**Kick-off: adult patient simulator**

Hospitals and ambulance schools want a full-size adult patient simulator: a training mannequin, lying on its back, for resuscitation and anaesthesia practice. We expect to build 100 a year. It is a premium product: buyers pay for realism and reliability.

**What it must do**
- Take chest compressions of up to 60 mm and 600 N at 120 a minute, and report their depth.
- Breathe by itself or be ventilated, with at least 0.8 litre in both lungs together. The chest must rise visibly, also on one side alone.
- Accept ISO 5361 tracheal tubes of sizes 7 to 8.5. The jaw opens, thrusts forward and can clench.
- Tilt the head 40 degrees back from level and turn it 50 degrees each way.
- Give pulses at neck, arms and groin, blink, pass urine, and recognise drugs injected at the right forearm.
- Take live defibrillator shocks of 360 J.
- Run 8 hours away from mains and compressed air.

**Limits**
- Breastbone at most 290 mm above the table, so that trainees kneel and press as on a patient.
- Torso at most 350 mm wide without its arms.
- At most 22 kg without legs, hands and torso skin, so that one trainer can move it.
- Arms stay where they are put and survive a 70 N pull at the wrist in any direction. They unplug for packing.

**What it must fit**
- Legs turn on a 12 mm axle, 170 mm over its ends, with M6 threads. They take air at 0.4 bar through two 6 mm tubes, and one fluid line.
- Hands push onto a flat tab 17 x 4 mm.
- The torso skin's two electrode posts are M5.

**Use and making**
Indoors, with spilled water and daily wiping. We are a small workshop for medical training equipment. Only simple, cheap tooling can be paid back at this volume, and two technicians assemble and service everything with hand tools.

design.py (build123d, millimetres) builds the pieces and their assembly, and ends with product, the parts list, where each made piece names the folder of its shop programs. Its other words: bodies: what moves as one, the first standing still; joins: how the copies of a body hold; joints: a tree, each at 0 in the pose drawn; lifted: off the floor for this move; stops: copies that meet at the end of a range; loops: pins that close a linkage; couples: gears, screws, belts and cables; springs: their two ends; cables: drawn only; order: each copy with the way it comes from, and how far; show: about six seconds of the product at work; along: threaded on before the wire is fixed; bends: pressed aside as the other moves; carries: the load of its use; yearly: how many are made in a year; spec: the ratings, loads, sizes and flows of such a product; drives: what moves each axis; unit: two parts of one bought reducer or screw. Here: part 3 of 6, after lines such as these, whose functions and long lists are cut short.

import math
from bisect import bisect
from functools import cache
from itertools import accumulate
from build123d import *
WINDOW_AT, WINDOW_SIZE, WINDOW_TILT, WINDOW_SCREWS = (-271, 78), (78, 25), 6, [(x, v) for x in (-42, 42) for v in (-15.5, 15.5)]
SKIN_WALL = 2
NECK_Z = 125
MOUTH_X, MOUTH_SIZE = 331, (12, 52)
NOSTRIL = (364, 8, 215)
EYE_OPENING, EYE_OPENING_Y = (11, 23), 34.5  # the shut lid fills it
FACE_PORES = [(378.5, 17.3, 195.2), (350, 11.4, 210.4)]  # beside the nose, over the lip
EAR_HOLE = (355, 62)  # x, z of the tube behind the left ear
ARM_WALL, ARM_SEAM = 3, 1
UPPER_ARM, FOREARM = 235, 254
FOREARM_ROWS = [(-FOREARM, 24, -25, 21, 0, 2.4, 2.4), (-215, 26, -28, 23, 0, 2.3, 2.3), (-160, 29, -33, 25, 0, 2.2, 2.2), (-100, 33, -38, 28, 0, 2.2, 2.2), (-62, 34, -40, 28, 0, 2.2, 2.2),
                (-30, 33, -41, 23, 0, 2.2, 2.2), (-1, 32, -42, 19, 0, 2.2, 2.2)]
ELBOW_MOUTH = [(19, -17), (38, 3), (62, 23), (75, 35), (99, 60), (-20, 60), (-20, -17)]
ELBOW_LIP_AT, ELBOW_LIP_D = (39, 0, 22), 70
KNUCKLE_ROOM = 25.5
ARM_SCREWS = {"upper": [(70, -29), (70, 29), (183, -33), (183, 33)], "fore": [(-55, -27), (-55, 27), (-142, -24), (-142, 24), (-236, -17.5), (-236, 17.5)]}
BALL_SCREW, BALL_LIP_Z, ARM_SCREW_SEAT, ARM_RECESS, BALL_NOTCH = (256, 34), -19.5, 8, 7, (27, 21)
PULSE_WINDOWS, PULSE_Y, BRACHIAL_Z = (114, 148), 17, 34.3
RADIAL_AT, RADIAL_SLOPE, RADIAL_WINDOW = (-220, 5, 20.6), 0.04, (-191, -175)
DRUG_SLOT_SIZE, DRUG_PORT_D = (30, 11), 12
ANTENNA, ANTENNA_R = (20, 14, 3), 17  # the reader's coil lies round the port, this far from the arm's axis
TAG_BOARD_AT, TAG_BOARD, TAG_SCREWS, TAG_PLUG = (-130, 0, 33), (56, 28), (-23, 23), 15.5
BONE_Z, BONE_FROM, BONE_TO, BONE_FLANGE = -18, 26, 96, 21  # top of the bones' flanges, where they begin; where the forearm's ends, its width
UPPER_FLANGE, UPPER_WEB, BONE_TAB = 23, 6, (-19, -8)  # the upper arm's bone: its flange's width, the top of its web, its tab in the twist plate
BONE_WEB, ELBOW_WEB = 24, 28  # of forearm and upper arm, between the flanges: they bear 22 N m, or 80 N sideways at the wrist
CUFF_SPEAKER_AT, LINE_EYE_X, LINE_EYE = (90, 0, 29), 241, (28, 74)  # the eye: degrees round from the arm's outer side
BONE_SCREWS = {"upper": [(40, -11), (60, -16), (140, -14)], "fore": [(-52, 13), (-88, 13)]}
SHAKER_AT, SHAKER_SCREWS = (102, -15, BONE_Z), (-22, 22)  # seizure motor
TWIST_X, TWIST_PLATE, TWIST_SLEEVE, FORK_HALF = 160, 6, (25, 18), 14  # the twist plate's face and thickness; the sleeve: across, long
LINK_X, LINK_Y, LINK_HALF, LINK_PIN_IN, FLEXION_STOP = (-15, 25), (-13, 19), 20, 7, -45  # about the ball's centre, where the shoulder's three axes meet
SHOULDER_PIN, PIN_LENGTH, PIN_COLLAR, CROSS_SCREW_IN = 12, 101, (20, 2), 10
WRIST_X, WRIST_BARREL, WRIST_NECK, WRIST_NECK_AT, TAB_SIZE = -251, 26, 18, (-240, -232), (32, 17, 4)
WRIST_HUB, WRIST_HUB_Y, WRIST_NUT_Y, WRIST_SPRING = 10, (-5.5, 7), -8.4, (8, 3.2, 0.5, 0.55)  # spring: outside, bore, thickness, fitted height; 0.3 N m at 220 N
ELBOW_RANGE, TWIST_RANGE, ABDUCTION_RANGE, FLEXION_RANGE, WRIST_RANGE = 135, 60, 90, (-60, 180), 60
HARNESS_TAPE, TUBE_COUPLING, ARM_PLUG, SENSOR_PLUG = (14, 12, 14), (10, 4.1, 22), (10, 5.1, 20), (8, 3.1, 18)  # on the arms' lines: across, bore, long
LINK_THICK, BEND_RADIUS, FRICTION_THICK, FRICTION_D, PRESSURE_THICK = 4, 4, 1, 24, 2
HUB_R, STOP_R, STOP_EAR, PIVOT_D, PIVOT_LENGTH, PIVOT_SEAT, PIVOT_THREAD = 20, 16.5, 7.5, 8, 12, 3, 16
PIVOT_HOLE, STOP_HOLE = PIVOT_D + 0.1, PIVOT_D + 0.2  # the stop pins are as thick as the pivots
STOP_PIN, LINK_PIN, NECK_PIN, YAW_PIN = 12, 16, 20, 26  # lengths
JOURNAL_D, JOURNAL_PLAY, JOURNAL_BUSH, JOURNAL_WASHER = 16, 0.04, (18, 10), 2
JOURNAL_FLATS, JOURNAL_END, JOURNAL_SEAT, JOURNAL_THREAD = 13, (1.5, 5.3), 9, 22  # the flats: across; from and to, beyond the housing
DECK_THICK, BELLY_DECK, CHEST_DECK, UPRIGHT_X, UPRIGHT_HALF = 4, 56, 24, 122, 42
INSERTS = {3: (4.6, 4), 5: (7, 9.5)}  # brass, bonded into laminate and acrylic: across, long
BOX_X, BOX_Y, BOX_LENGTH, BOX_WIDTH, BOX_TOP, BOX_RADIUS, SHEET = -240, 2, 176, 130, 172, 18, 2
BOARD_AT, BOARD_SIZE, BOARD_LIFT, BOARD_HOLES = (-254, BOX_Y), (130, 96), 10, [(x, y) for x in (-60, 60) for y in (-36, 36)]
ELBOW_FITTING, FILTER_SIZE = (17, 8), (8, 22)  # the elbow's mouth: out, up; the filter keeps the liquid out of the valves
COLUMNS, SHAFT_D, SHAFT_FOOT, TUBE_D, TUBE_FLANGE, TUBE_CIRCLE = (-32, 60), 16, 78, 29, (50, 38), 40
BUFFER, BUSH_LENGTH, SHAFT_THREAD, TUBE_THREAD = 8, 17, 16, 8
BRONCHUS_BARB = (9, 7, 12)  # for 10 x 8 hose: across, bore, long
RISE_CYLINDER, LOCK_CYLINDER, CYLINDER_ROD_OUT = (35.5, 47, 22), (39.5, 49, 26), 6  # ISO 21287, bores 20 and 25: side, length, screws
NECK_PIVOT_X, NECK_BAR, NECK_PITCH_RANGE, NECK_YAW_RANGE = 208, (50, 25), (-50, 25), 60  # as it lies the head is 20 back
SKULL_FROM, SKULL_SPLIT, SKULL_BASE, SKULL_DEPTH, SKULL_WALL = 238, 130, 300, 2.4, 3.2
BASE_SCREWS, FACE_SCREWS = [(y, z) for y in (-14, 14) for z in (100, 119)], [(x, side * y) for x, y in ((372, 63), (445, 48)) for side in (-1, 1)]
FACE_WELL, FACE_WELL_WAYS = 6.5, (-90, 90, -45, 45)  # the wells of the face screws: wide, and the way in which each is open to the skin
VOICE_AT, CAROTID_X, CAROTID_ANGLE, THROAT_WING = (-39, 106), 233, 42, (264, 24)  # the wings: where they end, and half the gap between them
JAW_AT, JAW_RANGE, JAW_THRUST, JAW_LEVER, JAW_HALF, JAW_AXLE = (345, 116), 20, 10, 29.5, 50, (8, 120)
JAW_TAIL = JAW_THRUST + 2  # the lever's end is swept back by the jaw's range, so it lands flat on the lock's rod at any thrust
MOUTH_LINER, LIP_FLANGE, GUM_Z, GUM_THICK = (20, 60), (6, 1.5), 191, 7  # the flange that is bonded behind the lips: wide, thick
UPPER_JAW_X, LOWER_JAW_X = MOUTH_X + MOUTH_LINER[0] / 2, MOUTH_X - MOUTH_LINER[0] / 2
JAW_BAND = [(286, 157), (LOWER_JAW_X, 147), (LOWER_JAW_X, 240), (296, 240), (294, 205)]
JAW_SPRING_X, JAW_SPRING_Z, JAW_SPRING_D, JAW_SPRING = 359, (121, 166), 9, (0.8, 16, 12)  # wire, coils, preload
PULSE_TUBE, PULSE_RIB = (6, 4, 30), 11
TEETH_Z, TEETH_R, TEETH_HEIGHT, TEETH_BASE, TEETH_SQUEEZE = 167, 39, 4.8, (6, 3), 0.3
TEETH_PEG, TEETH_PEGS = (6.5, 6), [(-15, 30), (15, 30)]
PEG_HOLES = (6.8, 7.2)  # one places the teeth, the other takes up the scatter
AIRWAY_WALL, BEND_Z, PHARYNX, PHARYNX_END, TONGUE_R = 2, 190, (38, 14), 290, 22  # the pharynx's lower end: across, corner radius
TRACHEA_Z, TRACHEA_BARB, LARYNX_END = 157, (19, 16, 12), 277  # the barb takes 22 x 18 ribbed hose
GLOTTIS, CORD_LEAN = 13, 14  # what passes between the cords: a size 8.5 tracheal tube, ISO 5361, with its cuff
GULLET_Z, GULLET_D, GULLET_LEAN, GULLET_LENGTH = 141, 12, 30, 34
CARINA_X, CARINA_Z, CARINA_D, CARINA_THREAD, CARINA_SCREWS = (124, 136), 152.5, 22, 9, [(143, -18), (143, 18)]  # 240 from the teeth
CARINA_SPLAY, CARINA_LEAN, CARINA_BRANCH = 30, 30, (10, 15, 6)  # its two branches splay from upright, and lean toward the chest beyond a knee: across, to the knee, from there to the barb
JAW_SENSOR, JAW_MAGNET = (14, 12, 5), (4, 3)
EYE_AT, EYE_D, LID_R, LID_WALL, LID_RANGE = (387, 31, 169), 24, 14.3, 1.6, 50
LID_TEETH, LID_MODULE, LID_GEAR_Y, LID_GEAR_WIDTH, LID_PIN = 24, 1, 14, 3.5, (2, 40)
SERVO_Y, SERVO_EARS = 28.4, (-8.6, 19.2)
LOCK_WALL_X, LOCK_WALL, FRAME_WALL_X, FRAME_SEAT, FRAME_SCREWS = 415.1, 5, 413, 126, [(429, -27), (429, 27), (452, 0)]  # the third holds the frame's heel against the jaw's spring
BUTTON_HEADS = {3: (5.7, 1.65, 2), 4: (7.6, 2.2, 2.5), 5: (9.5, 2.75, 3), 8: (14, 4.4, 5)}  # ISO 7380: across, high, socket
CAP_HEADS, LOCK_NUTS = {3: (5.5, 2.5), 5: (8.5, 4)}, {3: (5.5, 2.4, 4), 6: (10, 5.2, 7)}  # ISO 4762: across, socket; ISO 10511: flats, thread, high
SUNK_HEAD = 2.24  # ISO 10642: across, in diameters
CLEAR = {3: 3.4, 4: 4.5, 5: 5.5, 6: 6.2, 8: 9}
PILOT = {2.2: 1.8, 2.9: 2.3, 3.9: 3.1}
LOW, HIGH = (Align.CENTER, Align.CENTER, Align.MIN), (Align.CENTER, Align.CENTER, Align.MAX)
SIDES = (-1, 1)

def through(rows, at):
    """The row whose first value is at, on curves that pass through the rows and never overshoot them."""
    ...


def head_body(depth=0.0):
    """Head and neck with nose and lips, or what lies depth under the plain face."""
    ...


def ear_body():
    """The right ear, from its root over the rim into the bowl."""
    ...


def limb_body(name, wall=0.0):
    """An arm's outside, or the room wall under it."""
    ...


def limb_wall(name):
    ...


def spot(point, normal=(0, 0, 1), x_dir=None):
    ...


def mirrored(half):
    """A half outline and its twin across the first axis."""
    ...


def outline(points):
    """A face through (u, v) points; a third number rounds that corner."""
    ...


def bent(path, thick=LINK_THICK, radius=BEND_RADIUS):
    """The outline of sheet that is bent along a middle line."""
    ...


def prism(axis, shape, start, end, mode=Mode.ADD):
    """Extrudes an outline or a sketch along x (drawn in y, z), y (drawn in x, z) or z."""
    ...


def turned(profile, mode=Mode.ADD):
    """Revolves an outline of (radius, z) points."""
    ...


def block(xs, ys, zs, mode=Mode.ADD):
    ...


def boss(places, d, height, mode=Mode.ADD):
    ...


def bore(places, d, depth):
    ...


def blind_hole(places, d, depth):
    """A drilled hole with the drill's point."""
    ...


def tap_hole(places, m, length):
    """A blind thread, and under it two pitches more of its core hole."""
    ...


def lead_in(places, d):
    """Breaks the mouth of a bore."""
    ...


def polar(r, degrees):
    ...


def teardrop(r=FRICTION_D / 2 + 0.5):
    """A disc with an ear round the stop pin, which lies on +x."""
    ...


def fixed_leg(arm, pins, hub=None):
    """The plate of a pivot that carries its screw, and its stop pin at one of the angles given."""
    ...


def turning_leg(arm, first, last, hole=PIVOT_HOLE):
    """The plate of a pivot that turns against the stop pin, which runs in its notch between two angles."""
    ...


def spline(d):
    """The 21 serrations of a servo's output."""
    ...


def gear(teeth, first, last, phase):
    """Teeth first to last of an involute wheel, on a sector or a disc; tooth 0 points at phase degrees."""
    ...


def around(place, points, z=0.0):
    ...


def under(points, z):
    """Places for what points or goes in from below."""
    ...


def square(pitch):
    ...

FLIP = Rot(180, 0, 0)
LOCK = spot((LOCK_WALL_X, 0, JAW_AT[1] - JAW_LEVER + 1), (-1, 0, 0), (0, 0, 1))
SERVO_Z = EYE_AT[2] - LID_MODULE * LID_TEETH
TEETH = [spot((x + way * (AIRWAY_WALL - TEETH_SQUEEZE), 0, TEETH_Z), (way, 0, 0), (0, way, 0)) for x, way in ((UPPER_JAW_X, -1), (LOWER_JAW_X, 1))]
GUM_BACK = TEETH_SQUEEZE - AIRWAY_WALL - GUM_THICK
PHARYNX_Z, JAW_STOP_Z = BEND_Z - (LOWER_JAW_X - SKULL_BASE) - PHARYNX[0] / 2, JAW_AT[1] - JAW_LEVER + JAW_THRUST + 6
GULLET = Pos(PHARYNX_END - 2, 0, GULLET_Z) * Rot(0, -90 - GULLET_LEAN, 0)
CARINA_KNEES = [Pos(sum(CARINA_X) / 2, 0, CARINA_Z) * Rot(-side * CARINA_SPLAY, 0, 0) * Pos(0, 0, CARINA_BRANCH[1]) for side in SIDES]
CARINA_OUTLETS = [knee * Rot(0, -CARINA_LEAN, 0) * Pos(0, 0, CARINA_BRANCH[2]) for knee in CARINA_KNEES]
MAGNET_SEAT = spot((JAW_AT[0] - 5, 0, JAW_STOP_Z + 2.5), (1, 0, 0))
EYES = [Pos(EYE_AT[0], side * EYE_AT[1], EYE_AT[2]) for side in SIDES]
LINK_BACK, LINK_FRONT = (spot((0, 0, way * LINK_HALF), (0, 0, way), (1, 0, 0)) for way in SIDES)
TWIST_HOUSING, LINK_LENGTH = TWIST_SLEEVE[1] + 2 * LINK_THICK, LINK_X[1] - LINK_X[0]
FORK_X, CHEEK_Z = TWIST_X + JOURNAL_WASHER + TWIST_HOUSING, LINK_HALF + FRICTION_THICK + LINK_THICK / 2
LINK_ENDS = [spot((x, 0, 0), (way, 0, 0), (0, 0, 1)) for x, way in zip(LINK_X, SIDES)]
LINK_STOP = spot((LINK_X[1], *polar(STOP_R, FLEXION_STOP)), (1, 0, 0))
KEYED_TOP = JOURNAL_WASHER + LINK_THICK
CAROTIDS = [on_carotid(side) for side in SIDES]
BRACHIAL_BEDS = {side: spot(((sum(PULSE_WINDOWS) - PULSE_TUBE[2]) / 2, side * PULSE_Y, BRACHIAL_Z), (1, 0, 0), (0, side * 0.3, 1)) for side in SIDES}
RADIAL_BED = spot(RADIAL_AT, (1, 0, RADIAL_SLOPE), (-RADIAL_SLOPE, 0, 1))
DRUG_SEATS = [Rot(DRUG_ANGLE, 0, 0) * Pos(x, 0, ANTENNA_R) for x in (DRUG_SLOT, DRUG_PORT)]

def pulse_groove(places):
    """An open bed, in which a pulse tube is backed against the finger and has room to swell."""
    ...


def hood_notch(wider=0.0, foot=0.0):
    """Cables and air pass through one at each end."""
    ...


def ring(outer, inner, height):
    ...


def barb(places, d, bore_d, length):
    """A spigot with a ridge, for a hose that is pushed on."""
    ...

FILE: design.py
def skin_openings():
    """Mouth, eye openings, nostrils and pores, which the face's part of the mould forms. Nostrils and pores are blind"""
    with BuildPart() as openings:
        with BuildSketch(Plane.XY.offset(196)):
            with Locations((MOUTH_X, 0)):
                Ellipse(MOUTH_SIZE[0] / 2, MOUTH_SIZE[1] / 2)
        extrude(amount=40)
        with BuildSketch(Plane.XY.offset(168)):
            with Locations(*[(EYE_AT[0], side * EYE_OPENING_Y) for side in SIDES]):
                Ellipse(EYE_OPENING[0] / 2, EYE_OPENING[1] / 2)
        extrude(amount=40)
        with Locations(*[Location((NOSTRIL[0], side * NOSTRIL[1], NOSTRIL[2]), (side * 25, 0, 0)) for side in SIDES]):
            add(Solid.make_sphere(1).transform_geometry(Matrix([[6, 0, 0, 0], [0, 3.2, 0, 0], [0, 0, 5, 0]])))
        with Locations(*[(x, side * y, z) for x, y, z in FACE_PORES for side in SIDES]):
            Sphere(1)
        boss([spot((EAR_HOLE[0], -60, EAR_HOLE[1]), (0, -1, 0))], 6.5, 30)
    return openings.part


@cache
def head_with_ears():
    return head_body().fuse(ear_body(), ear_body().mirror(Plane.XZ))


@cache
def skin_core():
    """The room in the skin, with a socket round each eyelid."""
    with BuildPart() as core:
        add(head_body(SKIN_WALL))
        with Locations(*EYES):
            Sphere(LID_R + 0.5, rotation=(0, 90, 0))
    return core.part


def make_head_skin():
    with BuildPart() as skin:
        add(head_with_ears())
        add(skin_core(), mode=Mode.SUBTRACT)
        add(skin_openings(), mode=Mode.SUBTRACT)
    return skin.part


@cache
def skull_wall():
    return head_body(SKULL_DEPTH).cut(head_body(SKULL_DEPTH + SKULL_WALL))


def make_skull():
    (x, z), r, lock_top = JAW_AT, JAW_AXLE[0] / 2, LOCK.position.Z + 22
    with BuildPart() as inside:
        block((SKULL_BASE, SKULL_BASE + 6), (-80, 80), (0, SKULL_SPLIT))
        block((LOCK_WALL_X, LOCK_WALL_X + LOCK_WALL), (-80, 80), (0, lock_top))  # carries the jaw's lock, which is also its stop
        for u, v in FRAME_SCREWS:
            block((LOCK_WALL_X, u), (v - 2, v + 2), (0, lock_top))
        boss([(*at, 0) for at in FRAME_SCREWS], 11, FRAME_SEAT)
        boss([(*at, 96) for at in FACE_SCREWS], 13, SKULL_SPLIT - 96)
        for side in SIDES:
            block((x - 10, x + 10), (side * (JAW_HALF + 0.4), side * 80), (z - 11, SKULL_SPLIT))
        block((SKULL_BASE, x - 5), (-6, 6), (z - JAW_LEVER - 8, JAW_STOP_Z))  # the jaw shuts against this
        boss([spot((SKULL_BASE, *at), (1, 0, 0)) for at in BASE_SCREWS], 10, 14)
        bore([spot((SKULL_BASE, *at), (-1, 0, 0)) for at in BASE_SCREWS], PILOT[3.9], 12)
        bore([spot((SKULL_BASE + 6, side * VOICE_AT[0], VOICE_AT[1]), (1, 0, 0)) for side in SIDES], 23, 6)  # the voice sounds through one, cables pass the other
        bore([(*at, FRAME_SEAT) for at in FRAME_SCREWS], PILOT[3.9], 12)
        bore(around(LOCK, square(LOCK_CYLINDER[2])[::3]), CLEAR[5], LOCK_WALL)
        prism("y", [(x - r - 0.25, z - r, r), (x + r + 0.25, z - r, r), (x + r + 0.25, SKULL_SPLIT + 1), (x - r - 0.25, SKULL_SPLIT + 1)], -JAW_AXLE[1] / 2 - 0.3, JAW_AXLE[1] / 2 + 0.3, Mode.SUBTRACT)
        add(head_body(SKULL_DEPTH + 1.5), mode=Mode.INTERSECT)
    with BuildPart() as holes:
        boss([Pos(*at, SKULL_SPLIT) * FLIP for at in FACE_SCREWS], PILOT[2.9], 11)
        boss([Pos(*at, SKULL_SPLIT) * FLIP for at in FACE_SCREWS], 6.7, 1.8)
        boss([LOCK * p for p in under(square(LOCK_CYLINDER[2])[::3], -LOCK_WALL - 20)], 8, 60)  # a driver reaches the lock's screws through the crown
        boss([spot((EAR_HOLE[0], -55, EAR_HOLE[1]), (0, -1, 0))], 8, 30)
    with BuildPart() as skull:
        add(skull_wall())
        block((SKULL_BASE, 500), (-100, 100), (-10, SKULL_SPLIT), Mode.INTERSECT)
        add(inside.part)
        add(holes.part, mode=Mode.SUBTRACT)
    return skull.part

def pharynx_section(more=0.0):
    """The outside of the airway's lower end, or what lies more round it, in y and z."""
    return [(y, PHARYNX_Z + v, PHARYNX[1] + more) for y, v in (square(PHARYNX[0] + 2 * more)[k] for k in (0, 2, 3, 1))]


def make_throat():
    """The neck's trough, bonded to the skull's base. Its ring holds the larynx, and its wings carry the carotid pulses just under the skin."""
    with BuildPart() as inside:
        block((SKULL_BASE - 6, SKULL_BASE), (-80, 80), (SKULL_SPLIT - 3.5, SKULL_SPLIT))
        prism("x", pharynx_section(3), SKULL_BASE - 6, SKULL_BASE)
        prism("x", pharynx_section(-0.2), SKULL_BASE - 6, SKULL_BASE, Mode.SUBTRACT)
        boss([p * Pos(0, 0, 7) for p in CAROTIDS], PULSE_RIB, PULSE_TUBE[2] - 8)
        add(head_body(SKULL_DEPTH + 1.5), mode=Mode.INTERSECT)
    with BuildPart() as reach:
        block((SKULL_FROM, THROAT_WING[0]), (-100, 100), (0, 200))
        block((SKULL_FROM, THROAT_WING[0]), (-THROAT_WING[1], THROAT_WING[1]), (0, 200), Mode.SUBTRACT)
        block((SKULL_FROM, SKULL_BASE), (-100, 100), (0, SKULL_SPLIT))
    with BuildPart() as throat:
        add(skull_wall())
        add(reach.part, mode=Mode.INTERSECT)
        add(inside.part)
        pulse_groove(CAROTIDS)
    return throat.part


@cache
def lip_layer(play=0.0):
    """All that lies over the back of the airway's flange; with play, the rebate for it in jaw and face plate."""
    wide, thick = LIP_FLANGE[0] + 4 * play, LIP_FLANGE[1] + play
    with BuildPart() as layer:
        with BuildSketch(Plane.XY.offset(GUM_Z - 4)):
            with Locations((MOUTH_X, 0)):
                RectangleRounded(MOUTH_LINER[0] + 2 * wide, MOUTH_LINER[1] + 2 * wide, 6 + wide)
        extrude(amount=40)
        add(Pos(0, 0, -thick) * head_body(SKIN_WALL), mode=Mode.SUBTRACT)
    return layer.part


def gum_holes(teeth):
    """Seats for the pegs of a row of teeth, and the way of their screws from behind."""
    for place, d in zip(around(teeth, TEETH_PEGS), PEG_HOLES):
        bore([place], d, TEETH_PEG[1])
    bore(around(teeth, TEETH_PEGS), 3.6, -GUM_BACK)
    bore(around(teeth, TEETH_PEGS, GUM_BACK), 6.5, 50)


def make_face_plate():
    x = JAW_AT[0]
    with BuildPart() as inside:
        boss([(*at, SKULL_SPLIT) for at in FACE_SCREWS], 13, 50)
        boss([(*at, SKULL_SPLIT - 1.5) for at in FACE_SCREWS], 6, 1.5)
        for side in SIDES:
            block((UPPER_JAW_X, x + 9), (side * (JAW_HALF + 2), side * 80), (SKULL_SPLIT, SKULL_SPLIT + 6))
        block((UPPER_JAW_X, UPPER_JAW_X + GUM_THICK), (-30, 30), (GUM_Z, 230))  # the gum
        add(head_body(SKULL_DEPTH + 1.5), mode=Mode.INTERSECT)
    with BuildPart() as holes:
        with BuildSketch(Plane.XY.offset(SKULL_SPLIT + 5)):
            with Locations(*[Location(at, turn) for at, turn in zip(FACE_SCREWS, FACE_WELL_WAYS)]):
                SlotCenterPoint((10, 0), (0, 0), FACE_WELL)
        extrude(amount=80)
        boss([(*at, SKULL_SPLIT - 2) for at in FACE_SCREWS], 3.6, 8)
        for side in SIDES:
            prism("z", [(EYE_AT[0] + u, side * EYE_AT[1] + v, 10) for u, v in ((-15, -19), (16, -19), (16, 19), (-15, 19))], EYE_AT[2] - 4, 220)
        for y, _ in TEETH_PEGS:  # the driver's way to each screw of the teeth opens into the eye's socket
            block((EYE_AT[0] - 24, EYE_AT[0]), (y - 4, y + 4), (GUM_Z - 20, 220))
    with BuildPart() as face:
        add(skull_wall())
        block((UPPER_JAW_X, 500), (-100, 100), (SKULL_SPLIT, 240), Mode.INTERSECT)
        add(inside.part)
        add(holes.part, mode=Mode.SUBTRACT)
        add(lip_layer(0.2), mode=Mode.SUBTRACT)
        gum_holes(TEETH[0])
    return face.part


def make_jaw():
    x, z = JAW_AT
    knee, (drop, back) = z - JAW_LEVER - 5 * math.tan(math.radians(JAW_RANGE / 2)), polar(JAW_TAIL, JAW_RANGE)
    with BuildPart(mode=Mode.PRIVATE) as hollow:
        block((270, 330), (6 - JAW_HALF, JAW_HALF - 6), (130, 240))
        block((LOWER_JAW_X - GUM_THICK, 330), (-30, 30), (GUM_Z, 240), Mode.SUBTRACT)  # leaves the gum
        add(head_body(SKULL_DEPTH + 4), mode=Mode.INTERSECT)
    with BuildPart() as jaw:
        prism("y", JAW_BAND, -80, 80)
        add(head_body(SKULL_DEPTH + 0.4), mode=Mode.INTERSECT)
        add(hollow.part, mode=Mode.SUBTRACT)
        for side in SIDES:
            prism("y", [(304, 154), (320, 166), (x + 5, z + 5.5), (x - 5.5, z - 5)], side * (JAW_HALF - 6), side * JAW_HALF)
        boss([spot((x, -JAW_HALF, z), (0, 1, 0))], 16, 2 * JAW_HALF)
        prism("y", [(x - 5, z), (x - 5, knee - drop, 2), (x + 5 - back, knee - drop, 2), (x + 5, knee, 5), (x + 5, z - 17), (x + 7.5, z)], -8, 8)
        block((x, JAW_SPRING_X + 5), (-6, 6), (JAW_SPRING_Z[0] - 6, JAW_SPRING_Z[0]))
        boss([(JAW_SPRING_X, 0, JAW_SPRING_Z[0])], JAW_SPRING_D - 2.6, 3)
        boss([MAGNET_SEAT], JAW_MAGNET[0] + 0.2, JAW_MAGNET[1] + 0.3, Mode.SUBTRACT)
        bore([spot((x, JAW_HALF, z), (0, 1, 0))], JAW_AXLE[0] + 0.4, 2 * JAW_HALF)
        add(lip_layer(0.2), mode=Mode.SUBTRACT)
        gum_holes(TEETH[1])
    return jaw.part


def make_jaw_spring():
    return ring(JAW_SPRING_D, JAW_SPRING_D - 2 * JAW_SPRING[0], JAW_SPRING_Z[1] - JAW_SPRING_Z[0])


def make_teeth():
    """Two pegs pass through the airway's wall into the gum, where screws draw them down; a worn row is changed."""
    with BuildPart() as teeth:
        with BuildSketch():
            with BuildLine(mode=Mode.PRIVATE) as arch:
                CenterArc((0, 0), TEETH_R, 60, 60)
            SlotArc(arch.edge(), TEETH_BASE[0])
            with Locations(*TEETH_PEGS):
                Circle(TEETH_PEG[0] / 2 + 2.5)
        extrude(amount=TEETH_BASE[1])
        with BuildSketch():
            with PolarLocations(TEETH_R, 8, 62, 64):
                RectangleRounded(3.6, 5, 1.2)
        extrude(amount=TEETH_HEIGHT)
        boss(under(TEETH_PEGS, 0), *TEETH_PEG)
        bore(under(TEETH_PEGS, -TEETH_PEG[1]), PILOT[2.9], TEETH_PEG[1] + 1.5)
    return teeth.part


def airway_body(wall):
    """The passage from in front of the lips round the tongue to the larynx, or with wall its outside."""
    less, sections = AIRWAY_WALL - wall, []
    with BuildPart() as body:
        for turn in range(0, 91, 15):
            share = math.sin(math.radians(turn)) ** 2
            deep, wide, corner = (a + (b - a) * share for a, b in zip((*MOUTH_LINER, 6), (PHARYNX[0], *PHARYNX)))
            with BuildSketch(Pos(SKULL_BASE, 0, BEND_Z) * Rot(0, turn, 0) * Pos(LOWER_JAW_X - SKULL_BASE + deep / 2, 0, 0)) as section:
                RectangleRounded(deep - 2 * less, wide - 2 * less, corner - less)
            sections.append(section.sketch)
        loft()
        extrude(sections[0], 60)
        extrude(sections[-1], PHARYNX_END - SKULL_BASE - 10 * less)
    return body.part


@cache
def airway_room():
    """The passage, less the tongue and the epiglottis."""
    root = BEND_Z - TONGUE_R
    with BuildPart() as room:
        add(airway_body(0))
        with Locations((SKULL_BASE + 5, 0, BEND_Z - 1)):
            Sphere(TONGUE_R, rotation=(90, 0, 135), mode=Mode.SUBTRACT)
        prism("y", [(SKULL_BASE + 1, root + 1), (SKULL_BASE + 5, root + 1), (SKULL_BASE + 10, root - 8, 0.8), (SKULL_BASE + 8, root - 9, 0.8)], -7, 7, Mode.SUBTRACT)
    return room.part


@cache
def airway_outside():
    """Its flange is bonded to the skin all round the lips with silicone adhesive, so they follow the jaw together."""
    with BuildPart() as body:
        add(airway_body(AIRWAY_WALL))
        add(lip_layer())
        add(head_body(SKIN_WALL), mode=Mode.INTERSECT)
        bore([p * Pos(0, 0, 1) for place in TEETH for p in around(place, TEETH_PEGS)], TEETH_PEG[0] - 0.2, AIRWAY_WALL + 1)
    return body.part


def make_airway():
    """Mouth, tongue, epiglottis and pharynx."""
    with BuildPart() as airway:
        add(airway_outside())
        add(airway_room(), mode=Mode.SUBTRACT)
    return airway.part


def make_larynx():
    """It plugs into the airway, and pulls out for cleaning: vocal cords and trachea in front, the gullet behind."""
    face, r, outlet = SKULL_BASE - 2, GLOTTIS / 2, spot((LARYNX_END, 0, TRACHEA_Z), (-1, 0, 0))
    with BuildPart(mode=Mode.PRIVATE) as cord:  # its ramps and its round edge spare a tube's cuff
        prism("z", [(face, r + 4), (face - 3.5, r, 2), (face - 6, r, 2), (face - 9.5, r + 4)], -GLOTTIS, GLOTTIS)
    with BuildPart(mode=Mode.PRIVATE) as passage:
        boss([outlet * FLIP], TRACHEA_BARB[1], face - LARYNX_END)
        with Locations(*[Location((0, 0, TRACHEA_Z - 1), (turn, 0, 0)) for turn in (CORD_LEAN, 180 - CORD_LEAN)]):
            add(cord.part, mode=Mode.SUBTRACT)
    with BuildPart() as larynx:
        prism("x", pharynx_section(0.2 - AIRWAY_WALL), PHARYNX_END, face)
        with BuildSketch(Plane.YZ.offset(PHARYNX_END)):
            add(outline(pharynx_section(0.2 - AIRWAY_WALL)))
        with BuildSketch(Plane.YZ.offset(PHARYNX_END - 3)):
            add(outline(pharynx_section()))
        loft()
        boss([outlet * FLIP], TRACHEA_BARB[0] + 2, PHARYNX_END - LARYNX_END - 2)
        barb([outlet], *TRACHEA_BARB)
        boss([GULLET], GULLET_D + 3.6, GULLET_LENGTH)
        add(passage.part, mode=Mode.SUBTRACT)
        bore([spot((face, 0, GULLET_Z), (1, 0, 0))], GULLET_D - 0.4, face - GULLET.position.X)
        boss([GULLET * Pos(0, 0, -3.5)], GULLET_D, GULLET_LENGTH + 4, Mode.SUBTRACT)
    return larynx.part


def branches(d, mode):
    """From inside the carina, round each knee, to its outlets."""
    for knee, end in zip(CARINA_KNEES, CARINA_OUTLETS):
        with BuildLine() as path:
            FilletPolyline(end.position, knee.position, (knee * Pos(0, 0, -CARINA_D / 2)).position, radius=CARINA_BRANCH[0])
        with BuildSketch(Plane(end)) as mouth:
            Circle(d / 2)
        sweep(mouth.sketch, path.wire(), mode=mode)


def make_carina():
    """On the neck bar: the trachea and the two bronchial hoses are pushed onto its barbs."""
    (end, front), foot = CARINA_X, NECK_Z + NECK_BAR[1] / 2
    inlet = spot((front, 0, CARINA_Z), (1, 0, 0))
    with BuildPart() as carina:
        prism("z", mirrored([(front - 4, 23, 3), (front + 12, 23, 3)]), foot, foot + 3)
        boss([inlet * FLIP], CARINA_D, front - end)
        block((end, front), (-7, 7), (foot, CARINA_Z))
        branches(CARINA_BRANCH[0], Mode.ADD)
        barb([inlet], *TRACHEA_BARB)
        barb(CARINA_OUTLETS, *BRONCHUS_BARB)
        bore([inlet], TRACHEA_BARB[1], front - end - 2)
        branches(BRONCHUS_BARB[1], Mode.SUBTRACT)
        bore([(*at, foot + 3) for at in CARINA_SCREWS], CLEAR[4], 3)
    return carina.part


def make_eye_frame():
    """Carries the lids' pins and their servos, and so sets the gears' distance; also the eyes, and the seat of the jaw's spring."""
    (x, y, z), wall, foot, heel = EYE_AT, FRAME_WALL_X, FRAME_SCREWS[0][0], FRAME_SCREWS[2][0]
    deck, sole = (z - 17, z - 13.5), FRAME_SEAT + 3
    with BuildPart() as frame:
        block((wall, wall + 4), (-26, 26), (FRAME_SEAT, deck[1]))
        prism("z", mirrored([(wall, 33), (foot + 7, 33), (heel + 6, 6)]), FRAME_SEAT, sole)
        block((x + 16, wall + 4), (-y - 6, y + 6), deck)
        prism("y", [(wall, sole), (heel - 5, sole), (wall + 4, deck[1] + 8), (JAW_SPRING_X + 10, JAW_SPRING_Z[1] + 5), (JAW_SPRING_X - 6, JAW_SPRING_Z[1] + 5), (JAW_SPRING_X - 6, JAW_SPRING_Z[1]), (JAW_SPRING_X + 12, JAW_SPRING_Z[1]), (x + 12, deck[0])], -6, 6)
        boss([Pos(JAW_SPRING_X, 0, JAW_SPRING_Z[1]) * FLIP], JAW_SPRING_D - 2.6, 26)
        for side in SIDES:
            block((x - 12, wall), (side * (SERVO_Y - 6.5), side * (y + 6)), deck)
            block((x - 12, wall), (side * (SERVO_Y - 6.5), side * (SERVO_Y - 2.5)), (SERVO_Z - 10, deck[1]))
            block((x - 6.35, x + 16.95), (side * 20, side * SERVO_Y), (SERVO_Z - 6.35, SERVO_Z + 6.35), Mode.SUBTRACT)
            bore([spot((x + u, side * SERVO_Y, SERVO_Z), (0, side, 0)) for u in SERVO_EARS], PILOT[2.2], 8)
            boss([(x, side * y, deck[1])], 10, 1.8)
            bore([(x, side * y, deck[1] + 2)], 6.2, 5.6)
        prism("y", [(x - 3.5, z - 9), (x + 3.5, z - 9), (x + 3.5, z + 3.5, 3), (x - 3.5, z + 3.5, 3)], 0.5 - LID_GEAR_Y, LID_GEAR_Y - 0.5)
        bore([spot((x, LID_GEAR_Y, z), (0, 1, 0))], LID_PIN[0] + 0.1, 2 * LID_GEAR_Y)
        bore([(*at, sole) for at in FRAME_SCREWS], CLEAR[4], 3)
    return frame.part


def eyelid(side):
    """Shut, about the eye's centre; its gear sector lies toward the nose."""
    cheek = EYE_AT[1] - LID_GEAR_Y - LID_GEAR_WIDTH
    with BuildPart() as lid:
        Sphere(LID_R, rotation=(90, 0, 0))
        Sphere(LID_R - LID_WALL, rotation=(90, 0, 0), mode=Mode.SUBTRACT)
        prism("y", [(0, 0), polar(30, 50), polar(30, 122)], -20, 20, Mode.INTERSECT)
        boss([spot((0, way * 12.4, 0), (0, way, 0)) for way in SIDES], 7, 2.4)
        prism("y", gear(LID_TEETH, -1, 4, 270), -side * cheek, -side * (cheek + LID_GEAR_WIDTH))
        boss([spot((0, -side * cheek, 0), (0, -side, 0))], 9, LID_GEAR_WIDTH)
        bore([spot((0, 20, 0), (0, 1, 0))], 2.25, 40)
    return lid.part


def make_left_eyelid():
    return eyelid(-1)


def make_right_eyelid():
    return eyelid(1)


def make_lid_pinion():
    with BuildPart() as pinion:
        prism("z", gear(LID_TEETH, 0, LID_TEETH - 1, 180 / LID_TEETH), 0, LID_GEAR_WIDTH)
        prism("z", spline(4.9), 0, LID_GEAR_WIDTH, Mode.SUBTRACT)
    return pinion.part


def make_pulse_tube():
    """Latex, bonded into its bed: each puff of 0.4 bar swells it by 0.3. The 4 x 2 tubes are bonded into its ends, and a plug into the last one of each line."""
    return ring(*PULSE_TUBE)


def arm_screws(name, side=0):
    return ARM_SCREWS[name] + ([(BALL_SCREW[0], side * BALL_SCREW[1])] if name == "upper" else [])


def join_halves(places, front):
    """Spigots, pilot holes and recessed clearance holes of an arm's shells."""
    if front:
        boss([(*at, -1.5) for at in places], 6, 1.5)
        boss([(*at, -2) for at in places], PILOT[2.9], 11.5, Mode.SUBTRACT)
    else:
        bore([(*at, 0) for at in places], 6.7, 1.8)
        bore([(*at, 0) for at in places], 3.6, ARM_SCREW_SEAT)
        bore([(*at, -ARM_SCREW_SEAT) for at in places], ARM_RECESS, 60)


def line_eye(side, inner, outer, rim):
    """An outline of the eye that keeps the arm's lines by the ball's wall, out of the shoulder's sweep."""
    first, last = LINE_EYE[0] + rim, LINE_EYE[1] - rim
    angles = [first + (last - first) * k / 4 for k in range(5)]
    return [(side * y, z) for y, z in (*(polar(outer, a) for a in angles), *(polar(inner, a) for a in angles[::-1]))]


def upper_shell(side, front):
    """Half an upper arm; side is -1 on the left, where the torso lies toward +y."""
    zs, places = ((0, 70) if front else (-70, 0)), arm_screws("upper", side)
    with BuildPart(mode=Mode.PRIVATE) as inside:
        boss([(*at, zs[0]) for at in places], 10.5, 70)
        if front:
            boss([BRACHIAL_BEDS[side] * Pos(0, 0, 6)], PULSE_RIB, PULSE_TUBE[2] - 12)
            prism("x", line_eye(side, 32, 60, 0), LINE_EYE_X - 2, LINE_EYE_X + 2)
            prism("x", line_eye(side, 34, 40.5, 4), LINE_EYE_X - 2, LINE_EYE_X + 2, Mode.SUBTRACT)
            if side < 0:  # the sounds under a cuff come out at the elbow
                x, y, z = CUFF_SPEAKER_AT
                boss([CUFF_SPEAKER_AT], 22, 20)
                prism("z", mirrored([(x - 12, 5), (x + 8, 5, 4)]), z, z + 20, Mode.SUBTRACT)
        else:
            boss([(*at, -70) for at in BONE_SCREWS["upper"]], 12, 70 + BONE_Z - LINK_THICK)
        add(limb_body("upper", ARM_WALL / 2), mode=Mode.INTERSECT)
    with BuildPart() as shell:
        add(limb_wall("upper"))
        block((1, 300), (-60, 60), zs, Mode.INTERSECT)
        add(inside.part)
        prism("y", ELBOW_MOUTH, -60, 60, Mode.SUBTRACT)
        bore([spot((0, 60, 0), (0, 1, 0))], 2 * KNUCKLE_ROOM, 120)
        apex, (y, z) = (SHOULDER_PIN / 2 + 1) / math.sin(math.radians(TWIST_RANGE)), polar(80, TWIST_RANGE)
        prism("x", [(side * apex, 0), (side * (apex - y), z), (-side * 80, 0), (side * (apex - y), -z)], UPPER_ARM - 8, 300, Mode.SUBTRACT)  # the shoulder pin swings here
        block((UPPER_ARM + 31, 300), (0, side * BALL_NOTCH[0]), (-BALL_NOTCH[1] / 2, BALL_NOTCH[1] / 2), Mode.SUBTRACT)
        join_halves(places, front)
        if front:
            for x in PULSE_WINDOWS:
                prism("z", [(x + u, side * PULSE_Y + v, 4) for u, v in ((-8, -5), (8, -5), (8, 5), (-8, 5))], BRACHIAL_Z - 10, 60, Mode.SUBTRACT)
            pulse_groove([BRACHIAL_BEDS[side]])
            boss([ELBOW_LIP_AT], ELBOW_LIP_D, 15, Mode.SUBTRACT)  # the elbow's mouth ends in a blunt lip
            with BuildPart(mode=Mode.SUBTRACT):  # the seam
                block((0, 300), (-60, 60), (0, ARM_SEAM))
                add(limb_body("upper", ARM_SEAM), mode=Mode.SUBTRACT)
        else:
            bore([(*at, BONE_Z - LINK_THICK) for at in BONE_SCREWS["upper"]], PILOT[3.9], 10.5)
            x, y = places[-1]
            boss([spot((x, y, BALL_LIP_Z), (x - UPPER_ARM, y, 0))], ARM_RECESS - 1, 10, Mode.SUBTRACT)  # the ball's recess ends in a blunt lip
    return shell.part


def make_left_upper_arm_front():
    return upper_shell(-1, True)


def make_left_upper_arm_back():
    return upper_shell(-1, False)


def make_right_upper_arm_front():
    return upper_shell(1, True)


def make_right_upper_arm_back():
    return upper_shell(1, False)


@cache
def forearm_wall():
    with BuildPart(mode=Mode.PRIVATE) as room:
        add(limb_body("fore", ARM_WALL))
        block((WRIST_NECK_AT[1] + 5, FOREARM_ROWS[-1][0] - ARM_WALL), (-60, 60), (-60, 60), Mode.INTERSECT)
    with BuildPart(mode=Mode.PRIVATE) as wall:
        add(limb_body("fore"))
        add(limb_body("knuckle"))
        add(room.part, mode=Mode.SUBTRACT)
        add(limb_body("knuckle", ARM_WALL), mode=Mode.SUBTRACT)
        boss([spot((0, -7, 0), (0, -1, 0))], 17, 19.5)  # holds the elbow's nut
        prism("y", [polar((LOCK_NUTS[6][0] + 0.4) / math.sqrt(3), a) for a in range(0, 360, 60)], -7, -16, Mode.SUBTRACT)
    return wall.part


def recess_lip(x, y):
    """The place on a screw's axis at which its recess breaks through the forearm's flank; z points outward."""
    half, back, *_, full = through(FOREARM_ROWS, x)
    return spot((x, y, back * (1 - ((abs(y) + ARM_RECESS / 2) / half) ** full) ** (1 / full)), (0, y, 0))


def forearm_shell(front, drug_port=False):
    zs, places, (neck, inner) = ((0, 70) if front else (-70, 0)), arm_screws("fore"), WRIST_NECK_AT
    with BuildPart(mode=Mode.PRIVATE) as inside:
        boss([(*at, zs[0]) for at in places[:4]], 10.5, 70)
        if front:
            boss([RADIAL_BED * Pos(0, 0, -4)], PULSE_RIB, PULSE_TUBE[2] + 2)
            if drug_port:
                boss(DRUG_SEATS[1:], ANTENNA[0] + 3.4, 12)
        else:
            boss([(*at, -70) for at in BONE_SCREWS["fore"]], 12, 70 + BONE_Z - LINK_THICK)
        add(limb_body("fore", ARM_WALL / 2), mode=Mode.INTERSECT)
    with BuildPart() as shell:
        add(forearm_wall())
        block((-300, 60), (-60, 60), zs, Mode.INTERSECT)
        add(inside.part)
        bore([spot((0, 40, 0), (0, 1, 0))], 5.5, 30)  # a key resets the elbow's friction from outside
        prism("y", [(-36, 40), (-36, 0), (-18, -KNUCKLE_ROOM), (40, -KNUCKLE_ROOM), (40, 40)], -5, 5, Mode.SUBTRACT)  # the bones pass here
        bore([spot((inner + 6, 0, 0), (1, 0, 0))], WRIST_NECK + 0.5, 40)
        bore([spot((neck + 0.2, 0, 0), (1, 0, 0)), spot((inner + 19.8, 0, 0), (1, 0, 0))], WRIST_BARREL + 0.5, 20)
        join_halves(places, front)
        if front:
            pulse_groove([RADIAL_BED])
            prism("z", [(RADIAL_WINDOW[k], RADIAL_AT[1] + v, 2) for k, v in ((0, -4), (1, -4), (1, 5), (0, 5))], 10, 40, Mode.SUBTRACT)
        else:
            prism("x", [(0, 0), *(polar(16.5, 270 + (WRIST_RANGE + 9) * k / 4) for k in range(-4, 5))], inner - 0.2, inner + 6, Mode.SUBTRACT)  # the barrel's lug swings here
            bore([(*at, BONE_Z - LINK_THICK) for at in BONE_SCREWS["fore"]], PILOT[3.9], 10.5)
            boss([recess_lip(*at) for at in places], ARM_RECESS - 1, 10, Mode.SUBTRACT)  # each recess ends in a blunt lip
        if drug_port:
            with Locations(DRUG_SEATS[0]):
                Box(*DRUG_SLOT_SIZE, 14, align=LOW, mode=Mode.SUBTRACT)
            for d, start, height in ((ANTENNA[0] + 0.4, 0, ANTENNA[2]), (6, 0, 10), (DRUG_PORT_D, ANTENNA[2] + 1.5, 15)):
                boss([DRUG_SEATS[1] * Pos(0, 0, start)], d, height, Mode.SUBTRACT)
            x, y, z = TAG_BOARD_AT
            bore([(x - TAG_BOARD[0] / 2 - 4, y, z)], 6, 15)
            boss([(x + u, y, z - 9) for u in TAG_SCREWS], 7, 9)
            bore([(x + u, y, z) for u in TAG_SCREWS], PILOT[2.9], 12)
    return shell.part


def make_forearm_back():
    return forearm_shell(False)


def make_left_forearm_front():
    return forearm_shell(True)


def make_right_forearm_front():
    return forearm_shell(True, True)


def make_upper_arm_bone():
    """An angle from end to end: its web turns in the elbow, and web and flange are welded to the twist plate."""
    y, z, root, end = (FRICTION_THICK + LINK_THICK) / 2, BONE_Z - LINK_THICK / 2, BONE_Z + BEND_RADIUS, TWIST_X - TWIST_PLATE
    web = [(0, -18), (HUB_R, -18), (BONE_FROM - 3, root), (end, root), (end, UPPER_WEB), (36, UPPER_WEB), (BONE_FROM + 2, root + ELBOW_WEB), (0, root + ELBOW_WEB)]
    with BuildPart() as bone:
        prism("x", bent([(y, root + 2), (y, z), (-UPPER_FLANGE, z)]), BONE_FROM, end)
        prism("y", turning_leg(web, 180 - ELBOW_RANGE, 180), y - LINK_THICK / 2, y + LINK_THICK / 2)
        block((end, TWIST_X - 1), BONE_TAB, (BONE_Z - LINK_THICK, BONE_Z))
        bore([(*at, BONE_Z) for at in BONE_SCREWS["upper"]], CLEAR[4], LINK_THICK)
        bore([Pos(*SHAKER_AT) * Pos(u, 0, 0) for u in SHAKER_SCREWS], 3, LINK_THICK)
    return bone.part


def make_twist_plate():
    """Across the end of the upper arm's bone; the twist spindle and its stop pin are welded in from behind."""
    low, high, start, top = BONE_Z - LINK_THICK, BONE_Z, TWIST_X - TWIST_PLATE, STOP_R + 9
    with BuildPart() as plate:
        prism("x", [(-UPPER_FLANGE - 2, low - 5, 4), (9, low - 5, 4), (16, 0, 20), (7, top, 7), (-7, top, 7), (-UPPER_FLANGE - 2, high + 4, 6)], start, TWIST_X)
        block((start, TWIST_X), (BONE_TAB[0] - 0.2, BONE_TAB[1] + 0.2), (low - 0.2, high + 0.2), Mode.SUBTRACT)
        for z, d in ((0, JOURNAL_D + 0.2), (STOP_R, STOP_HOLE)):
            bore([spot((TWIST_X, 0, z), (1, 0, 0))], d, TWIST_PLATE)
    return plate.part


def keyed_journal(tail):
    """A journal on an outline that ends at its diameter. Beyond the housing, at z = 0, it has two flats for the keyed washer, and takes the pivot screw."""
    r, (start, end) = (JOURNAL_D - JOURNAL_PLAY) / 2, JOURNAL_END
    turned([*tail, (r, end - 0.5), (r - 0.5, end), (0, end)])
    for side in SIDES:
        block((-r, r), (side * JOURNAL_FLATS / 2, side * JOURNAL_D), (start, end), Mode.SUBTRACT)
    bore([(0, 0, end)], PIVOT_HOLE, JOURNAL_SEAT)
    tap_hole([(0, 0, end)], 6, JOURNAL_THREAD)


def make_twist_spindle():
    r, foot = (JOURNAL_D - JOURNAL_PLAY) / 2, TWIST_X - TWIST_PLATE - FORK_X
    with BuildPart() as spindle:
        keyed_journal([(0, foot), (r - 2, foot), (r, foot + 2)])  # its weld lies in the chamfer
    return spindle.part


def make_twist_disc():
    """Disc, sleeve and fork are welded in a row in a fixture, then drilled and reamed as one for the bushes."""
    with BuildPart() as disc:
        prism("z", turning_leg(None, -TWIST_RANGE, TWIST_RANGE, JOURNAL_BUSH[0]), 0, LINK_THICK)
        lead_in([FLIP], JOURNAL_BUSH[0])
    return disc.part


def make_twist_sleeve():
    return ring(TWIST_SLEEVE[0], JOURNAL_BUSH[0], TWIST_SLEEVE[1])


def make_forearm_bone():
    y, z, root = -(FRICTION_THICK + LINK_THICK) / 2, BONE_Z - LINK_THICK / 2, BONE_Z + BEND_RADIUS
    hub = (BONE_WEB + PIVOT_D) / 2
    web = [(0, hub), (-STOP_R, hub), (-BONE_TO, -1), (-BONE_TO, root), (3 - BONE_FROM, root), (-STOP_R, -hub), (0, -hub)]
    with BuildPart() as bone:
        prism("x", bent([(y, root + 2), (y, z), (BONE_FLANGE, z)]), -BONE_TO, -BONE_FROM)
        prism("y", fixed_leg(web, [180], Face(Wire.make_circle(hub))), y - LINK_THICK / 2, y + LINK_THICK / 2)
        bore([(*at, BONE_Z) for at in BONE_SCREWS["fore"]], CLEAR[4], LINK_THICK)
    return bone.part


def fork_cheek(side, root):
    """About the ball's centre; its notch faces the torso."""
    prism("z", turning_leg(mirrored([(0, FORK_HALF), (root, FORK_HALF)]), 0, ABDUCTION_RANGE), side * CHEEK_Z - LINK_THICK / 2, side * CHEEK_Z + LINK_THICK / 2)


def make_shoulder_fork():
    """Its web and one cheek; the other cheek is welded on, and the link swings between them."""
    web = FORK_X - UPPER_ARM
    root, middle, seat = web + BEND_RADIUS + 2, web - LINK_THICK / 2, spot((web, 0, 0), (1, 0, 0))
    with BuildPart() as fork:
        prism("y", bent([(root, -CHEEK_Z), (middle, -CHEEK_Z), (middle, CHEEK_Z - LINK_THICK / 2)]), -FORK_HALF, FORK_HALF)
        fork_cheek(-1, root)
        bore([seat], JOURNAL_BUSH[0], LINK_THICK)
        lead_in([seat], JOURNAL_BUSH[0])
    return fork.part


def make_fork_cheek():
    """It lies on half of the web's edge, which leaves a corner for the weld."""
    with BuildPart() as cheek:
        fork_cheek(1, FORK_X - UPPER_ARM - LINK_THICK / 2)
    return cheek.part


def make_shoulder_link():
    """The shoulder pin turns in its bore, along x. It swings about z on a dowel in front and a friction pivot behind, with a stop pin in each cheek."""
    with BuildPart() as link:
        block(LINK_X, LINK_Y, (-LINK_HALF, LINK_HALF))
        bore(LINK_ENDS[1:], JOURNAL_BUSH[0], LINK_LENGTH)
        lead_in(LINK_ENDS, JOURNAL_BUSH[0])
        blind_hole([LINK_FRONT, *(face * Pos(STOP_R, 0, 0) for face in (LINK_BACK, LINK_FRONT))], PIVOT_HOLE, LINK_PIN_IN)
        blind_hole([LINK_STOP], PIVOT_HOLE, LINK_PIN - KEYED_TOP)
        blind_hole([LINK_BACK], PIVOT_HOLE, PIVOT_SEAT)
        bore([LINK_BACK], 6, LINK_HALF)
    return link.part


def make_shoulder_disc():
    """Welded to the shoulder pin's collar."""
    swing = (FLEXION_RANGE[1] - FLEXION_RANGE[0]) / 2
    with BuildPart() as disc:
        prism("z", turning_leg(None, -swing, swing, JOURNAL_D + 0.2), 0, LINK_THICK)
    return disc.part


def make_pressure_plate():
    """The stop pin keeps it from turning, so both friction washers work and the screw sees no torque."""
    with BuildPart() as plate:
        prism("z", teardrop(), 0, PRESSURE_THICK)
        bore([(x, 0, PRESSURE_THICK) for x in (0, STOP_R)], STOP_HOLE, PRESSURE_THICK)
    return plate.part


def make_keyed_washer():
    """It turns with its journal, so both washers brake and the screw sees no torque."""
    with BuildPart() as washer:
        with BuildSketch():
            Circle(FRICTION_D / 2)
            with BuildSketch(mode=Mode.SUBTRACT):
                Circle(JOURNAL_D / 2 + 0.15)
                Rectangle(FRICTION_D, JOURNAL_FLATS + 0.2, mode=Mode.INTERSECT)
        extrude(amount=LINK_THICK)
    return washer.part

def make_shoulder_pin():
    """The socket's set screw goes through the cross hole; the groove clears the tip of the abduction's screw."""
    r, journal, (collar, thick), seat = SHOULDER_PIN / 2 - 0.025, (JOURNAL_D - JOURNAL_PLAY) / 2, PIN_COLLAR, -LINK_LENGTH - KEYED_TOP
    low, high = (LINK_X[0] + way * PIVOT_D / 2 for way in SIDES)
    with BuildPart() as pin:
        keyed_journal([(0, -PIN_LENGTH), (r - 1, -PIN_LENGTH), (r, 1 - PIN_LENGTH), (r, seat - thick - 4), (collar / 2, seat - thick), (collar / 2, seat), (journal, seat),
                       (journal, low), (JOURNAL_FLATS / 2, low), (JOURNAL_FLATS / 2, high), (journal, high)])
        bore([spot((r, 0, CROSS_SCREW_IN - PIN_LENGTH), (1, 0, 0))], 5.2, 2 * r)
    return pin.part


def make_friction_washer():
    return ring(FRICTION_D, PIVOT_D + 0.3, FRICTION_THICK)


def make_elbow_washer():
    """Bronze, as its rim takes the forearm's side load."""
    return make_friction_washer()


def make_journal_washer():
    return ring(FRICTION_D, JOURNAL_D + 0.3, JOURNAL_WASHER)


def make_wrist_barrel():
    """Along z, which points to the elbow; the tab's screw lies on y, and the stop lug points to +x."""
    r, neck, (a, b), slot = WRIST_BARREL / 2, WRIST_NECK / 2, (x - WRIST_X for x in WRIST_NECK_AT), (WRIST_HUB_Y[0], WRIST_HUB_Y[1] + 1.1)
    flank = [(u + 2.05 * math.cos(math.radians(WRIST_RANGE)), 2.05 * math.sin(math.radians(WRIST_RANGE)) - v) for v, u in (polar(2, WRIST_RANGE), polar(20, WRIST_RANGE))]
    with BuildPart() as barrel:
        turned([(0, -4.5), (r - 0.5, -4.5), (r, -4), (r, a), (neck, a), (neck, a + 2.3), (7.2, a + 2.3), (7.2, b - 2.3), (neck, b - 2.3), (neck, b), (r, b), (r, b + 4), (0, b + 4)])
        prism("z", [polar(r - 2, -9), polar(15.8, -9), polar(15.8, 9), polar(r - 2, 9)], b, b + 4)
        prism("y", flank + [(-u, v) for u, v in flank[::-1]], *slot, Mode.SUBTRACT)
        bore([spot((0, slot[1], 0), (0, 1, 0))], WRIST_HUB + 4, slot[1] - slot[0])  # with room for the tab's weld
        bore([spot((0, r, 0), (0, 1, 0))], 5.9, r)
        bore([spot((0, -r, 0), (0, -1, 0))], 3.3, r)
        prism("y", [polar(3.35, k * 60) for k in range(6)], -r, WRIST_NUT_Y, Mode.SUBTRACT)
    return barrel.part


def make_wrist_hub():
    return ring(WRIST_HUB, 3.2, WRIST_HUB_Y[1] - WRIST_HUB_Y[0])


def make_wrist_tab():
    """Welded to its hub, which lies on the y axis. The hand is pushed over it."""
    length, width, thick = TAB_SIZE
    with BuildPart() as tab:
        prism("z", mirrored([(WRIST_HUB / 2, -5), (13, -5), (15, -width / 2), (length, -width / 2, 2)]), -thick / 2, thick / 2)
    return tab.part


def bare_board(size, holes):
    with BuildPart() as board:
        with BuildSketch():
            RectangleRounded(*size, 3)
            with Locations(*holes):
                Circle(1.6, mode=Mode.SUBTRACT)
        extrude(amount=1.6)
    return board.part


def make_control_board():
    return bare_board(BOARD_SIZE, BOARD_HOLES)


def make_tag_board():
    return bare_board(TAG_BOARD, [(u, 0) for u in TAG_SCREWS])


def hexagon(flats, start, end, mode=Mode.ADD):
    prism("z", [polar(flats / math.sqrt(3), a) for a in range(0, 360, 60)], start, end, mode)


def shank(d, length):
    return [(0, -length), (0.38 * d, -length), (d / 2, 0.12 * d - length)]


def make_button_screw(d, length):
    across, high, socket = BUTTON_HEADS[d]
    with BuildPart() as screw:
        turned([*shank(d, length), (d / 2, 0), (across / 2, 0), (across / 2, 0.2 * high), (0.34 * across, 0.8 * high), (0.24 * across, high), (0, high)])
        hexagon(socket, 0.4 * high, high, Mode.SUBTRACT)
    return screw.part


def make_cap_screw(d, length):
    across, socket = CAP_HEADS[d]
    with BuildPart() as screw:
        turned([*shank(d, length), (d / 2, 0), (across / 2, 0), (across / 2, 0.9 * d), (across / 2 - 0.08 * d, d), (0, d)])
        hexagon(socket, 0.45 * d, d, Mode.SUBTRACT)
    return screw.part


def make_countersunk_screw(d, length):
    with BuildPart() as screw:
        turned([*shank(d, length), (d / 2, (1 - SUNK_HEAD) * d / 2), (SUNK_HEAD * d / 2, 0), (0, 0)])
        hexagon(BUTTON_HEADS[d][2], -0.44 * d, 0, Mode.SUBTRACT)
    return screw.part


def make_set_screw(d, length):
    with BuildPart() as screw:
        turned([*shank(d, length), (d / 2, 0), (0, 0)])
        hexagon(d / 2, -0.4 * length, 0, Mode.SUBTRACT)
    return screw.part


def make_tapping_screw(d, length):
    with BuildPart() as screw:
        turned([(0, -length), (0.1 * d, -length), (d / 2, 0.8 * d - length), (d / 2, 0), (0.95 * d, 0), (0.95 * d, 0.48 * d), (0.62 * d, 0.83 * d), (0, 0.83 * d)])
        with Locations((0, 0, 0.83 * d)):
            Box(d, 0.2 * d, 0.45 * d, align=HIGH, mode=Mode.SUBTRACT)
            Box(0.2 * d, d, 0.45 * d, align=HIGH, mode=Mode.SUBTRACT)
    return screw.part


def make_dowel(d, length):
    with BuildPart() as pin:
        turned([(0, 0), (0.4 * d, 0), (d / 2, 0.1 * d), (d / 2, length - 0.1 * d), (0.4 * d, length), (0, length)])
    return pin.part


def make_shoulder_screw(length):
    """z = 0 is the end of its shoulder."""
    head = length + 5.5
    with BuildPart() as screw:
        turned([*shank(6, 11), (3, -2.6), (2.29, -2.6), (2.29, 0), (PIVOT_D / 2, 0), (PIVOT_D / 2, length), (6.5, length), (6.5, head - 0.5), (6, head), (0, head)])
        hexagon(4, head - 3.3, head, Mode.SUBTRACT)
    return screw.part


def make_lock_nut(d):
    flats, thread, high = LOCK_NUTS[d]
    with BuildPart() as nut:
        hexagon(flats, 0, thread)
        boss([(0, 0, thread)], 0.9 * flats, high - thread)
        Hole(d / 2)
    return nut.part


def make_disc_spring(outer, inner, thick, fitted):
    """Drawn pressed down, as it is fitted."""
    with BuildPart() as disc:
        turned([(outer / 2, 0), (outer / 2, thick), (inner / 2, fitted), (inner / 2, fitted - thick)])
    return disc.part


def make_insert(d):
    return ring(INSERTS[d][0], d, INSERTS[d][1])


def make_edge_trim():
    with BuildPart() as trim:
        prism("x", hood_notch(4, BELLY_DECK + 4), SHEET / 2, SHEET / 2 + 1)
        prism("x", hood_notch(0, BELLY_DECK + 4), -SHEET / 2, SHEET / 2)
        prism("x", hood_notch(-1.5), -SHEET, SHEET + 1, Mode.SUBTRACT)
    return trim.part


def make_pulse_plug():
    with BuildPart() as plug:
        turned([(0, -7), (1.7, -7), (2.3, -3.5), (2, -3.5), (2, 0), (2.5, 0), (2.5, 1.5), (0, 1.5)])
    return plug.part


def make_vent_plug():
    with BuildPart() as plug:
        hexagon(8, 0, 3)
        boss([FLIP], 5, 6)
        bore([Pos(0, 0, -6) * FLIP], 2.5, 8)
    return plug.part


def make_o_ring():
    with BuildPart() as seal:
        Torus(8.25, 1.25)
    return seal.part


def make_bush():
    with BuildPart() as bush:
        turned([(SHAFT_D / 2 + 0.04, 1), (12, 1), (12, 0), (9, 0), (9, 1.5 - BUSH_LENGTH), (8.7, 1 - BUSH_LENGTH), (SHAFT_D / 2 + 0.04, 1 - BUSH_LENGTH)])
    return bush.part


def make_journal_bush():
    """Its outer end lies on z = 0."""
    r, length = JOURNAL_BUSH[0] / 2, JOURNAL_BUSH[1]
    with BuildPart() as bush:
        turned([(JOURNAL_D / 2, 0), (r - 0.2, 0), (r, -0.6), (r, 0.6 - length), (r - 0.2, -length), (JOURNAL_D / 2, -length)])
    return bush.part


def make_standoff():
    with BuildPart() as standoff:
        hexagon(5.5, 0, BOARD_LIFT)
        boss([FLIP], 3, 6)
        bore([(0, 0, BOARD_LIFT)], 3, 7)
    return standoff.part


def make_fitting(thread, tube, passage=2.5):
    """A straight push-in fitting."""
    flats, reach = tube + 6, 4 if thread == 5 else 6
    with BuildPart() as fitting:
        hexagon(flats, 0, 4)
        turned([(0, -reach), (thread / 2, -reach), (thread / 2, 0), (flats / 2 - 0.1, 0), (flats / 2 - 0.1, 14.5), (tube / 2 + 1, 14.5), (tube / 2 + 1, 15.7), (flats / 2 - 0.3, 15.7), (flats / 2 - 0.3, 16.7), (0, 16.7)])
        bore([(0, 0, 16.7)], tube, 15)
        bore([(0, 0, 16.7)], passage, 24)
    return fitting.part


def make_elbow_fitting():
    """It swivels on its thread; the tube goes in from +x."""
    out, up = ELBOW_FITTING
    with BuildPart() as elbow:
        hexagon(8, 0, 3)
        turned([(0, -4), (2.5, -4), (2.5, 0), (3.9, 0), (3.9, up + 5, 1.5), (0, up + 5)])
        boss([spot((0, 0, up), (1, 0, 0))], 7.6, out)
        bore([spot((out, 0, up), (1, 0, 0))], 4, out)
        bore([Pos(0, 0, -4) * FLIP], 2.5, up + 4)
    return elbow.part


def make_tank_filter():
    r, length = FILTER_SIZE[0] / 2, FILTER_SIZE[1]
    with BuildPart() as body:
        turned([(2.05, 0), (r - 1, 0), (r, 1), (r, 9), (r - 1, 10), (r - 1, length - 5), (r - 0.4, length - 5), (r - 0.4, length), (2.05, length)])
    return body.part


def make_tube_coupling():
    d, tube, length = TUBE_COUPLING
    half = [(tube / 2, 0), (d / 2, 0), (d / 2, 1), (d / 2 - 1.5, 1), (d / 2 - 1.5, 2.2), (d / 2, 2.2), (d / 2, 8), (d / 2 - 1, 9)]
    with BuildPart() as coupling:
        turned(half + [(r, length - z) for r, z in half[::-1]])
    return coupling.part


def make_tube_clip():
    """The tube passes along y."""
    with BuildPart() as clip:
        prism("y", [(-9, 0), (9, 0), (9, 1.2), (3.2, 1.2), (3.2, 5.4, 2.5), (-3.2, 5.4, 2.5), (-3.2, 1.2), (-9, 1.2)], -4, 4)
        prism("y", [(-2.1, 0), (2.1, 0), (2.1, 4.2, 1.5), (-2.1, 4.2, 1.5)], -4, 4, Mode.SUBTRACT)
    return clip.part


def make_speaker(d, depth):
    with BuildPart() as speaker:
        turned([(0, -1), (d / 2 - 2, -0.4), (d / 2 - 2, 0), (d / 2, 0), (d / 2, -1.2), (0.39 * d, -2.6), (0.25 * d, -2.6), (0.25 * d, -depth), (0, -depth)])
    return speaker.part


def make_display():
    """z = 0 is the face of its posts."""
    with BuildPart() as display:
        block((-46, 46), (-19, 19), (-6.6, -5))
        boss([(*at, -5) for at in WINDOW_SCREWS], 5, 5)
        with Locations((0, 0, -5)):
            Box(*WINDOW_SIZE, 8, align=LOW)
        bore([(*at, 0) for at in WINDOW_SCREWS], 3, 6.6)
    return display.part


def make_main_switch():
    with BuildPart() as switch:
        turned([(0, -19), (4, -19), (4, -12), (6, -12), (6, 0), (6.8, 0), (6.8, 2), (4.5, 2), (4.5, 3.5), (0, 3.5)])
    return switch.part


def make_charging_socket():
    with BuildPart() as socket:
        turned([(0, -13), (3.25, -13), (3.25, -8), (4, -8), (4, 0), (5, 0), (5, 2), (2.85, 2), (2.85, -7), (1, -7), (1, 0), (0, 0)])
    return socket.part


def make_air_inlet():
    with BuildPart() as inlet:
        turned([(3, -16), (4.2, -16), (4.2, -8), (5, -8), (5, 0), (6.6, 0), (6.6, 3.5), (3, 3.5)])
    return inlet.part
